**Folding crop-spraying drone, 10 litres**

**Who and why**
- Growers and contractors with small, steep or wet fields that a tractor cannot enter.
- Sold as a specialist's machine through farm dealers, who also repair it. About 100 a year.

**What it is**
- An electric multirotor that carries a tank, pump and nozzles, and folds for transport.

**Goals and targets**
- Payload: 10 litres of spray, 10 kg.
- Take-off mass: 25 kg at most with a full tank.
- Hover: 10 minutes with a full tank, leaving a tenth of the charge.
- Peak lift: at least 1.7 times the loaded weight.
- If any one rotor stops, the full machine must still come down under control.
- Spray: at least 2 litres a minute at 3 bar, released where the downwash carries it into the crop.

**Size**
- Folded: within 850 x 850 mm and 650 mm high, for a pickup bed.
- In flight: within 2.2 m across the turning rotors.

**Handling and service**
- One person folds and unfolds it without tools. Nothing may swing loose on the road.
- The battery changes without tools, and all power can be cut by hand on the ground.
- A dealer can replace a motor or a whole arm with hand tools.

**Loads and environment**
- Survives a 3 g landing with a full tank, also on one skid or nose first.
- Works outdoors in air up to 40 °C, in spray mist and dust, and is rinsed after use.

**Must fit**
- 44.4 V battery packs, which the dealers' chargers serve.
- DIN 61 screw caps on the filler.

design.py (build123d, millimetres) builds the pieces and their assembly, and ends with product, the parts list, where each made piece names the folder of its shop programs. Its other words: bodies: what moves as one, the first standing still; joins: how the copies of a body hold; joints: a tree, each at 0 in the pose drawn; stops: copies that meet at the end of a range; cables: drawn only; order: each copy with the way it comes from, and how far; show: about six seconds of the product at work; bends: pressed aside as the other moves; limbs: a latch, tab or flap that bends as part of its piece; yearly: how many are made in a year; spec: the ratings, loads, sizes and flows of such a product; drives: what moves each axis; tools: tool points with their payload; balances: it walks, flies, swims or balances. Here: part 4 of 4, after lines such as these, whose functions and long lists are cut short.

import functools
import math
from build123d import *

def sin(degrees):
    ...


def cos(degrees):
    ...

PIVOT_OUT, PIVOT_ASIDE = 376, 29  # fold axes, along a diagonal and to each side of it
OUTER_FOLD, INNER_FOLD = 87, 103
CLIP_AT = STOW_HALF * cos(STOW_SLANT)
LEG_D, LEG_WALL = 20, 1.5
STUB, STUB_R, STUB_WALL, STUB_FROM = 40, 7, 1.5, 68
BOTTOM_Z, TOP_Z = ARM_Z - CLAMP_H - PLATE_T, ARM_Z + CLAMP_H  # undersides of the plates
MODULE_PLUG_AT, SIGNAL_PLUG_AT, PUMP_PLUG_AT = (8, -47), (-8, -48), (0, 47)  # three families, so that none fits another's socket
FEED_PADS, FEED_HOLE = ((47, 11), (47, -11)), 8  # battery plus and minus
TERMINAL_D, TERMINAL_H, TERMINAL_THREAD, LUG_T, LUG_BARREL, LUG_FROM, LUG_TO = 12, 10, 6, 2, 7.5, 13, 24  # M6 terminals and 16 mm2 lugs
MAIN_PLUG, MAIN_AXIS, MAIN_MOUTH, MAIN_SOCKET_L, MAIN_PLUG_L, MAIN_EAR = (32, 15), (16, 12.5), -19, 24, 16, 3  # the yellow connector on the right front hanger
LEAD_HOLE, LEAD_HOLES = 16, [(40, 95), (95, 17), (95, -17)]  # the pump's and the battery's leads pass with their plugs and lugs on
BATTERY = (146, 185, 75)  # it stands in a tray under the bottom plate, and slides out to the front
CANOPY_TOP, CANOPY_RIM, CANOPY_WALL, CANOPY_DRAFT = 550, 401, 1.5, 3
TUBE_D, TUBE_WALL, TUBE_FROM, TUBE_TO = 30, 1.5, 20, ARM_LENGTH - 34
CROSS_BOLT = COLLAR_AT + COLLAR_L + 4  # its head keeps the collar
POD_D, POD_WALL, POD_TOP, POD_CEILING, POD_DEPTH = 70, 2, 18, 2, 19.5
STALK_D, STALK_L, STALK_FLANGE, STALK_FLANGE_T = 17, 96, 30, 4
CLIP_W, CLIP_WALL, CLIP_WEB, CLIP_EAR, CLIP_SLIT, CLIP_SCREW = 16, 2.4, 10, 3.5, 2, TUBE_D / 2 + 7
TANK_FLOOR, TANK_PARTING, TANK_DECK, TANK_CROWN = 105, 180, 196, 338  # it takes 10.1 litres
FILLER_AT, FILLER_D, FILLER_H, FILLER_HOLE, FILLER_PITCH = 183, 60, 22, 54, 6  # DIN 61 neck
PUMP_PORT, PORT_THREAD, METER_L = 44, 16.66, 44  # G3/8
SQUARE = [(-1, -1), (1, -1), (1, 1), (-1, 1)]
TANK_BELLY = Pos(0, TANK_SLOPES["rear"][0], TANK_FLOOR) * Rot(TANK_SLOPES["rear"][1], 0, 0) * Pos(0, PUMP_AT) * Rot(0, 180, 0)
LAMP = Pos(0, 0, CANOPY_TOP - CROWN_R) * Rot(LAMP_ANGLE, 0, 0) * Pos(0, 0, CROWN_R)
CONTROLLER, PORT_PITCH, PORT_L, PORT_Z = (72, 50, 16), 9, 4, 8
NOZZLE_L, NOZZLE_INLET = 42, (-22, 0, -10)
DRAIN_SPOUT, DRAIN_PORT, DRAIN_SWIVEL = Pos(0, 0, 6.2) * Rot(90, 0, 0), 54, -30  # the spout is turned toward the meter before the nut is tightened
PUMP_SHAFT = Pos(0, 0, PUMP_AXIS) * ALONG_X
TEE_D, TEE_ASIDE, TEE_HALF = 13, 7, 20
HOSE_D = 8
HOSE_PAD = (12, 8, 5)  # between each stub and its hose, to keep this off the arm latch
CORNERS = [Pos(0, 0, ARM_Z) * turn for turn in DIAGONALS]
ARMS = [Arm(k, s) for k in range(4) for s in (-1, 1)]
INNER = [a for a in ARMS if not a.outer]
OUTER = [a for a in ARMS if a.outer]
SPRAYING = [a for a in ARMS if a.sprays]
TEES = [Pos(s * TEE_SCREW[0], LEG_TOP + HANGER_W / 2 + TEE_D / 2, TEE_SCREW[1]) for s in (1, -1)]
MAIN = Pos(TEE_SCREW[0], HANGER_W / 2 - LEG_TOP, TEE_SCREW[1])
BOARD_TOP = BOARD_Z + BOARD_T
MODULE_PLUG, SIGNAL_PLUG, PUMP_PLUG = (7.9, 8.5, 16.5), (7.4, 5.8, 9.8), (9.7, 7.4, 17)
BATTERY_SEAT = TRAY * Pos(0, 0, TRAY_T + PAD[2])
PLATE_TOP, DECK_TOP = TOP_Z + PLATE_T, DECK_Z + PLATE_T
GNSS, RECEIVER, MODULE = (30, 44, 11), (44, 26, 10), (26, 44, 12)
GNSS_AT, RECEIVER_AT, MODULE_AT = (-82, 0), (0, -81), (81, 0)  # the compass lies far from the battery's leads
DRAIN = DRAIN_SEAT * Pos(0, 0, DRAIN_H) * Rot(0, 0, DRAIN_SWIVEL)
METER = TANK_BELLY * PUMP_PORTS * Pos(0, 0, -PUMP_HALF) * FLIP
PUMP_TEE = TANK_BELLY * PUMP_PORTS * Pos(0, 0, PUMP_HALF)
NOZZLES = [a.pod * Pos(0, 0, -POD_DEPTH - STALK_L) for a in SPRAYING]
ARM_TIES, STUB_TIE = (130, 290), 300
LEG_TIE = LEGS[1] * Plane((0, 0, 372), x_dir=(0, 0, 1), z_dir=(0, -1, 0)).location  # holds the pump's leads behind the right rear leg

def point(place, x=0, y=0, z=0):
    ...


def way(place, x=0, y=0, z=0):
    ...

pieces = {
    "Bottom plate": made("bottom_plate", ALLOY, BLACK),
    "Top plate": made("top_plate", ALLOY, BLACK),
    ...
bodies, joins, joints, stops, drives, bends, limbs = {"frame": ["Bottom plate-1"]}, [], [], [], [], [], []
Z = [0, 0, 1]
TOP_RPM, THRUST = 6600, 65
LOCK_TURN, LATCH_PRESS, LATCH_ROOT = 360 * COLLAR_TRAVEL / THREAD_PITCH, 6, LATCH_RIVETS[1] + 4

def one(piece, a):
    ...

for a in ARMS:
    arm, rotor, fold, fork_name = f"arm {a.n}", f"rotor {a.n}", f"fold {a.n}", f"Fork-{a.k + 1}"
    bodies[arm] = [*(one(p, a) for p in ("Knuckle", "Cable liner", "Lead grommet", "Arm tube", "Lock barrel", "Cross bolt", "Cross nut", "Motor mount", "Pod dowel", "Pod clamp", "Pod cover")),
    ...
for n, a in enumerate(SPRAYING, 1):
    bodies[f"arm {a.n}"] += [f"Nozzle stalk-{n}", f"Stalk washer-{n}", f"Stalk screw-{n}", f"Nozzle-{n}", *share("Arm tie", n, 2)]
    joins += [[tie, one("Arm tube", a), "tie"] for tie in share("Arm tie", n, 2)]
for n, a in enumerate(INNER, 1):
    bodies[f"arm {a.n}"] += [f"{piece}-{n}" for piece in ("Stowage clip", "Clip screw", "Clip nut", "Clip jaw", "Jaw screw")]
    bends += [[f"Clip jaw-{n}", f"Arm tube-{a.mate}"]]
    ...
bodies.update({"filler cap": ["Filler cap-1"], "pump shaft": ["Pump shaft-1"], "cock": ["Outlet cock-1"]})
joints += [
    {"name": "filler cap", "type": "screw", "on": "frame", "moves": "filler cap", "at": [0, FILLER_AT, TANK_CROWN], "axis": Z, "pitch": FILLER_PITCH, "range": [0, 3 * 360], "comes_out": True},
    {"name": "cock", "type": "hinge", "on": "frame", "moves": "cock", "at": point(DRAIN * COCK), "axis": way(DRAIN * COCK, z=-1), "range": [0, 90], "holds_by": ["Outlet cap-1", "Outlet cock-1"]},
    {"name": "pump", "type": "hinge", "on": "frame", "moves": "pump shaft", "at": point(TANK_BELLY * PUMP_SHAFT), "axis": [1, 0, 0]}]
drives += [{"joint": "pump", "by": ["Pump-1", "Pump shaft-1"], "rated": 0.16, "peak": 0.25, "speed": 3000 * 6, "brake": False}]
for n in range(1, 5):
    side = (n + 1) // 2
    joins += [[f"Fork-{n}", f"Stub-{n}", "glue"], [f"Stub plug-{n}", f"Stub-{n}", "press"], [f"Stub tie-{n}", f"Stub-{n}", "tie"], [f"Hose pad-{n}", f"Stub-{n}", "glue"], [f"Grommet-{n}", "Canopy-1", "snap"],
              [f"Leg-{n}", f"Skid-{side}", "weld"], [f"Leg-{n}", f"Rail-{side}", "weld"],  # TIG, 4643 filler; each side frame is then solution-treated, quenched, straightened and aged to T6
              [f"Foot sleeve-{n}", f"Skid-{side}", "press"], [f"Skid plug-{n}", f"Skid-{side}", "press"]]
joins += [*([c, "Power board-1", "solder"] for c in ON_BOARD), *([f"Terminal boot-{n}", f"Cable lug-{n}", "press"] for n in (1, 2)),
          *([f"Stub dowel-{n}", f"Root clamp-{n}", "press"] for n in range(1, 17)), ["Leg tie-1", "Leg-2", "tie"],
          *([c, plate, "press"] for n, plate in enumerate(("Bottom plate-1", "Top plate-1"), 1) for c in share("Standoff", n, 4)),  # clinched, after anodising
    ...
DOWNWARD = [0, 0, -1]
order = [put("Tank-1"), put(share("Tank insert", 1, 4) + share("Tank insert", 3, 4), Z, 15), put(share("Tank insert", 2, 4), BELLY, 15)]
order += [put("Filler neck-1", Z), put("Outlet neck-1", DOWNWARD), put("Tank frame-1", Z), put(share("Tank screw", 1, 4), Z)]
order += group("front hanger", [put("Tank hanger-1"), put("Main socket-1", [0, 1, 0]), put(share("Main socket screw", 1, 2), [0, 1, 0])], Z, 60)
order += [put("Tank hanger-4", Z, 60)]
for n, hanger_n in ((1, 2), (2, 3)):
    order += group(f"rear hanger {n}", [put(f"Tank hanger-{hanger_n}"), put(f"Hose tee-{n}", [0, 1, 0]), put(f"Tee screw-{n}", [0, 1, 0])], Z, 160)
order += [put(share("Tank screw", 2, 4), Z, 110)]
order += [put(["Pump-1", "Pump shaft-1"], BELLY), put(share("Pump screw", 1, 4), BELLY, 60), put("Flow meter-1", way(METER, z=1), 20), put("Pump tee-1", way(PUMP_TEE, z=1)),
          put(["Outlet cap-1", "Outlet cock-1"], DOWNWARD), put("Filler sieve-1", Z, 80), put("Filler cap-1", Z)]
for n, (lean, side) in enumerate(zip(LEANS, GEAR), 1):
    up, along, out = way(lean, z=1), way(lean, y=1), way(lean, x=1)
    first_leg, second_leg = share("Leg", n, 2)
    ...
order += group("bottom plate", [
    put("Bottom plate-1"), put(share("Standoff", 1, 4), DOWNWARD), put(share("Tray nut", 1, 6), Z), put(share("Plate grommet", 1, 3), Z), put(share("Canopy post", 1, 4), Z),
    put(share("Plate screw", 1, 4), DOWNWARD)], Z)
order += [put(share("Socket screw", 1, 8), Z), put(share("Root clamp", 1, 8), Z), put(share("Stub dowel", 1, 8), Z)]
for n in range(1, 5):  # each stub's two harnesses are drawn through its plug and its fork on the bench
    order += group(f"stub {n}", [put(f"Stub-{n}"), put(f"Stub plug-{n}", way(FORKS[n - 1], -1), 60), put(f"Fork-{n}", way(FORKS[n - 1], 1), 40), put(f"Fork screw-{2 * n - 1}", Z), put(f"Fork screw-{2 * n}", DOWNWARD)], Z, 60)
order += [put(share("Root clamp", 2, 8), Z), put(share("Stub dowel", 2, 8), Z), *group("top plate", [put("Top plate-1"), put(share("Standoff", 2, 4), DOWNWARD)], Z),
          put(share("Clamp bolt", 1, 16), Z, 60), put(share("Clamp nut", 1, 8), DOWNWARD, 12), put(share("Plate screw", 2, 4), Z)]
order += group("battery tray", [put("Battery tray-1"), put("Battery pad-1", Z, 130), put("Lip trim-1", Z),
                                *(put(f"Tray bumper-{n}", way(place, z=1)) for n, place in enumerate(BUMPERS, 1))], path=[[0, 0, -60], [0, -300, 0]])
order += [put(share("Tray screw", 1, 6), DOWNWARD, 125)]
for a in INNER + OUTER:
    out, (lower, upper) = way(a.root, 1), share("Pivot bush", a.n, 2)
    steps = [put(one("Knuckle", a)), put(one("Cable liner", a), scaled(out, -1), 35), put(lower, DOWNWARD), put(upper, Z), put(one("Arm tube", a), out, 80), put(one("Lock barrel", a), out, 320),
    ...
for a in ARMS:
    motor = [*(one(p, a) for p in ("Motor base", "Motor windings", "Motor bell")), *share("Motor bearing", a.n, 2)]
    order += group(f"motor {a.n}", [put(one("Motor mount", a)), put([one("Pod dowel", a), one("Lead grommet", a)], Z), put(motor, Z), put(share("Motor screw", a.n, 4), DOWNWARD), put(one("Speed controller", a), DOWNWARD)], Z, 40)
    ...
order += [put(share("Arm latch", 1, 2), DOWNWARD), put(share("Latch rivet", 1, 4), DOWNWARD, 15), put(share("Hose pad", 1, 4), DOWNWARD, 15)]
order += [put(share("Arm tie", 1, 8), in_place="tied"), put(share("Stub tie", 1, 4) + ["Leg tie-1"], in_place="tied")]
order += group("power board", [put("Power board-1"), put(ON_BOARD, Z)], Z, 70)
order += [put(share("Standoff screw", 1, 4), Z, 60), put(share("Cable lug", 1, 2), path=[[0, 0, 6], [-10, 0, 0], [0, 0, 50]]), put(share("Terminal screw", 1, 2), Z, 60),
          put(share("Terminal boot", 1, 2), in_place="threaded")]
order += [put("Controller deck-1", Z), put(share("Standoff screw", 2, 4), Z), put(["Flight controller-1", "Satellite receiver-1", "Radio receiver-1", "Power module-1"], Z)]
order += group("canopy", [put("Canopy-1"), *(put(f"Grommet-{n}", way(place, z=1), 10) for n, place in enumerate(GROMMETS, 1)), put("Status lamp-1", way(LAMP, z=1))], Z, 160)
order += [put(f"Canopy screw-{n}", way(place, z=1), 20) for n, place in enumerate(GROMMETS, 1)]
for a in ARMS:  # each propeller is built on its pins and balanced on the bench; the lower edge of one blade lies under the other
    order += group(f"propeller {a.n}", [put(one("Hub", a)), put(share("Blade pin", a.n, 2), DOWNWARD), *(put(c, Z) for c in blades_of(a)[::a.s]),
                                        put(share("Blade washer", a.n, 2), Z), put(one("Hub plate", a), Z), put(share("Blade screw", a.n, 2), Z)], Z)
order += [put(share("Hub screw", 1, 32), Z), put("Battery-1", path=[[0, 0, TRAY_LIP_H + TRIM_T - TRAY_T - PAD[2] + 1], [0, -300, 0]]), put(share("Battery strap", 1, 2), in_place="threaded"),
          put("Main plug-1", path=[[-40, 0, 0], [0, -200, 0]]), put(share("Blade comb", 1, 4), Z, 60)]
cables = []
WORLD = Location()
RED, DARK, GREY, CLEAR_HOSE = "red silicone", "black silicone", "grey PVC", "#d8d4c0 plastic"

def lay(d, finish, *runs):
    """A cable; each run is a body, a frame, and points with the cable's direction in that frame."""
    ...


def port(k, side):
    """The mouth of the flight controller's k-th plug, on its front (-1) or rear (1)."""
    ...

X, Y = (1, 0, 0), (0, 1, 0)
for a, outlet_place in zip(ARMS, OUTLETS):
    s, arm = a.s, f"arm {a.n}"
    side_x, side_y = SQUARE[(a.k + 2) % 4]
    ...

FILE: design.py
for (x, y), (hole_x, hole_y), colour, s in zip(FEED_PADS, LEAD_HOLES[1:], (RED, DARK), (1, -1)):
    pole, pole_z, lead_x = MAIN_AXIS[0] + s * 8, MAIN_AXIS[1], 50 - s * 8
    lay(8, colour, ("frame", BATTERY_SEAT * Pos(lead_x, -BATTERY[1] / 2), ((0, 0, 22), (0, -1, 0)), ((0, -26, -4), DOWNWARD)),
        ("frame", WORLD, ((lead_x + 8, s * 4 - 94, 280), (0.45, 0.7, -0.55))), ("frame", MAIN, ((MAIN_MOUTH - MAIN_PLUG_L, pole, pole_z), X)))
    lay(8, colour, ("frame", MAIN, ((MAIN_MOUTH + MAIN_SOCKET_L, pole, pole_z), X), ((MAIN_MOUTH + MAIN_SOCKET_L + 25, pole + 3, pole_z + 26), (0, 0.2, 1))),
        ("frame", WORLD, ((132, y - 30, 350), (-0.8, 0.6, 1)), ((hole_x, hole_y, 420), Z), ((hole_x, hole_y, BOTTOM_Z), Z), ((x + LUG_TO, y, BOARD_TOP + TERMINAL_H + LUG_BARREL / 2), (-1, 0, 0))))


def up_the_side(k):
    """The k-th of three leads from under the tank, up beside the right rear leg and through the bottom plate."""
    u, v, shift = 1.8 * sin(120 * k), 1.8 * cos(120 * k), 3 * k
    x, y = LEAD_HOLES[0][0] + u, LEAD_HOLES[0][1] + v
    return ("frame", WORLD, ((115, 160 + shift, 116), (1, -0.3, 0.3)), ((153, 138 + shift, 175), Z), ((152, 134 + shift, 280), Z),
            (point(LEG_TIE, 0, u, v - (LEG_D + HOSE_D) / 2 - 0.3), way(LEG_TIE, 1)), ((92 + u, 112 + v, 390), (-1, -0.1, 0.3)), ((x + 3, y + 7, 422), (-0.2, -0.3, 1)), ((x, y, BOTTOM_Z + 2), Z))


for colour, s in ((RED, 1), (DARK, -1)):
    lay(2.5, colour, ("frame", TANK_BELLY * PUMP_SHAFT, ((0, s * 6, -52), DOWNWARD)), up_the_side(-s),
        ("frame", Pos(*PUMP_PLUG_AT, BOARD_TOP), ((16 + s * 1.5, 28, 31), (-0.6, -1, 0)), ((s * 1.5, 0, PUMP_PLUG[2]), DOWNWARD)))
lay(3, GREY, ("frame", METER, ((-9, 0, METER_L / 2 - 3), (-1, 0, 0))), up_the_side(0), ("frame", WORLD, ((22, 72, 478), (-0.4, -1, 0.2)), ((PORT_PITCH, 47, 498), Z), (port(1, 1), (0, -1, 0))))
module_x = MODULE_AT[0]
for colour, s in ((RED, -1), (DARK, 1)):  # the header's pin 1 is plus
    lay(1.6, colour, ("frame", Pos(*MODULE_PLUG_AT, BOARD_TOP), ((s * 2, 0, MODULE_PLUG[2]), Z)),
        ("frame", WORLD, ((24, -32 - s, TOP_Z - 4), (1, 0.2, 0.3)), ((60, -31 - s, PLATE_TOP + 5), X), ((module_x + s * 2, -MODULE[1] / 2, PLATE_TOP + 6), Y)))
lay(3, GREY, ("frame", WORLD, ((module_x - MODULE[0] / 2, 0, PLATE_TOP + 9), (-1, 0, 0.2)), ((CONTROLLER[0] / 2 + PORT_L, 0, DECK_TOP + PORT_Z), (-1, 0, 0))))
lay(2.5, GREY, ("frame", WORLD, ((*SIGNAL_PLUG_AT, BOARD_TOP + SIGNAL_PLUG[2]), Z), ((-PORT_PITCH, -46, PLATE_TOP), Z), (port(-1, -1), Y)))
lay(3, GREY, ("frame", WORLD, ((GNSS_AT[0], GNSS[1] / 2, PLATE_TOP + 6), Y), ((-62, 42, DECK_TOP + 7), (1, 0.6, 0.2)), ((-18, 53, DECK_TOP + PORT_Z), X), (port(0, 1), (0, -1, 0))))
lay(2.5, GREY, ("frame", WORLD, ((0, RECEIVER_AT[1] + RECEIVER[1] / 2, PLATE_TOP + 6), Y), (port(0, -1), Y)))
LOOP_R, LOOP_Z = 48, DECK_TOP + CONTROLLER[2] + 4  # 350 of lead lie round the controller's top
lay(2, GREY, ("frame", LAMP, ((0, 0, -9), DOWNWARD)), ("frame", WORLD, ((18, -60, LOOP_Z - 10), (1, 0.5, 0.1)), *[((LOOP_R * cos(t), LOOP_R * sin(t), LOOP_Z), (-sin(t), cos(t), 0)) for t in range(0, 240, 55)],
                                                      ((-4, -49, LOOP_Z - 6), (1, 0, -0.3)), (port(1, -1), Y)))

# Hoses: tank, meter, pump, a Y on each rear hanger, and from there under a stub and its arm to each nozzle
lay(12, CLEAR_HOSE, ("frame", DRAIN * DRAIN_SPOUT, ((0, 0, DRAIN_PORT), Z)), ("frame", METER, ((0, 0, METER_L), DOWNWARD)))
for tee_place, s in zip(TEES, (1, -1)):
    lay(HOSE_D, CLEAR_HOSE, ("frame", PUMP_TEE, ((-s * 22, 0, 18), (-s, 0, 0))),
        ("frame", WORLD, ((s * 120, 200, 134), (s, -0.8, 0)), ((s * 162, 135, 165), (0, -0.5, 1))), ("frame", tee_place, ((0, 0, -TEE_HALF - 8), (-s * 0.2, 0, 1))))
for a in SPRAYING:
    s, arm = a.s, f"arm {a.n}"
    side, end = SQUARE[(a.k + 2) % 4]
    rise = [((side * 141, 122, 330), (-side * 0.15, 0.1, 1))] if end > 0 else [((side * 106, 75, 345), (-side * 0.15, -1, 0.15)), ((side * 100, -78, 350), (0, -1, 0.1))]
    under_stub, under_arm = -(STUB + HOSE_D) / 2, -(TUBE_D + HOSE_D) / 2
    lay(HOSE_D, CLEAR_HOSE, ("frame", TEES[side < 0], ((side * end * (TEE_ASIDE + 3), 0, TEE_HALF - 8), Z)), ("frame", WORLD, *rise),
        ("frame", CORNERS[a.k], ((196, 0, -68), (0.8, 0, 1)), ((232, 0, -37), (1, 0, 0.5)), ((STUB_TIE, 0, under_stub - HOSE_PAD[2] - 0.3), X), ((PIVOT_OUT - 30, s * 1, -29), X), ((PIVOT_OUT + 2, s * 32, -33), (0, s, 0))),
        (arm, a.root, ((CROSS_BOLT, -s * 4, -33), (1, s * 0.15, 0.12)), *[((x, 0, under_arm - sag), X) for x, sag in zip((ARM_TIES[0], CLIP_AT, ARM_TIES[1]), (0.3, CLIP_WALL + 0.5, 0.3))]),
        (arm, a.pod, ((-56, 0, -62), (0, 0, -1)), ((NOZZLE_INLET[0], 0, NOZZLE_INLET[2] - POD_DEPTH - STALK_L), X)))


def all_arms(name, value, arms=ARMS):
    return {name.format(a.n): value for a in arms}


show = [
    {"move": {f"comb {n}": 60 for n in range(1, 5)}, "seconds": 0.5},
    {"move": {**all_arms("fold {}", OUTER_FOLD, OUTER), **all_arms("latch {}", LATCH_PRESS, INNER)}, "seconds": 1},
    {"move": all_arms("fold {}", INNER_FOLD, INNER), "seconds": 1},
    {"move": {**all_arms("lock {}", LOCK_TURN), **all_arms("latch {}", 0, INNER)}, "seconds": 0.6},
    {"move": {**all_arms("blade {}a", 90), **all_arms("blade {}b", 90)}, "seconds": 0.8},
    {"move": {**all_arms("rotor {}", 1440), "pump": 1080}, "seconds": 3, "steady": True}]

product = {
    "name": "Folding eight-rotor crop sprayer, 10 litres",
    "yearly": 100,
    "pieces": pieces, "bodies": bodies, "joins": joins, "joints": joints, "stops": stops, "drives": drives, "bends": bends, "limbs": limbs, "cables": cables, "order": order, "show": show,
    "balances": True,
    "spec": {"grams": 14600,
             "size": [None, None, CANOPY_TOP],  # folded, it is 665 square over the forks and 748 over the outer motors
             "volts": 44.4, "run_hours": 0.17,  # hovering with a full tank, down to a tenth of the charge
             "loads": [{"on": one("Motor mount", a), "newtons": THRUST, "way": Z} for a in ARMS[:2]]
             + [{"in": "Tank-1", "bar": 0.05}],  # vented: only the liquid's head, at 2 g
             "flows": [{"of": "water", "bar": 0.05, "in": [0, FILLER_AT, TANK_CROWN], "out": point(DRAIN * DRAIN_SPOUT, z=DRAIN_PORT - 2), "open": {"cock": 0}, "shut": {"cock": 90}, "bore": 8},
                       {"of": "water", "bar": 3, "in": point(METER, z=METER_L - 2), "out": point(PUMP_TEE, 20, 0, 18), "bore": 6},
                       {"of": "water", "bar": 3, "in": point(NOZZLES[0], NOZZLE_INLET[0] + 2, 0, NOZZLE_INLET[2]), "out": point(NOZZLES[0], z=2 - NOZZLE_L), "bore": 2}]},
    "tools": [{"on": "Tank-1", "at": [0, 73, TANK_DECK], "payload_kg": 10}],  # the liquid, at its centre
}
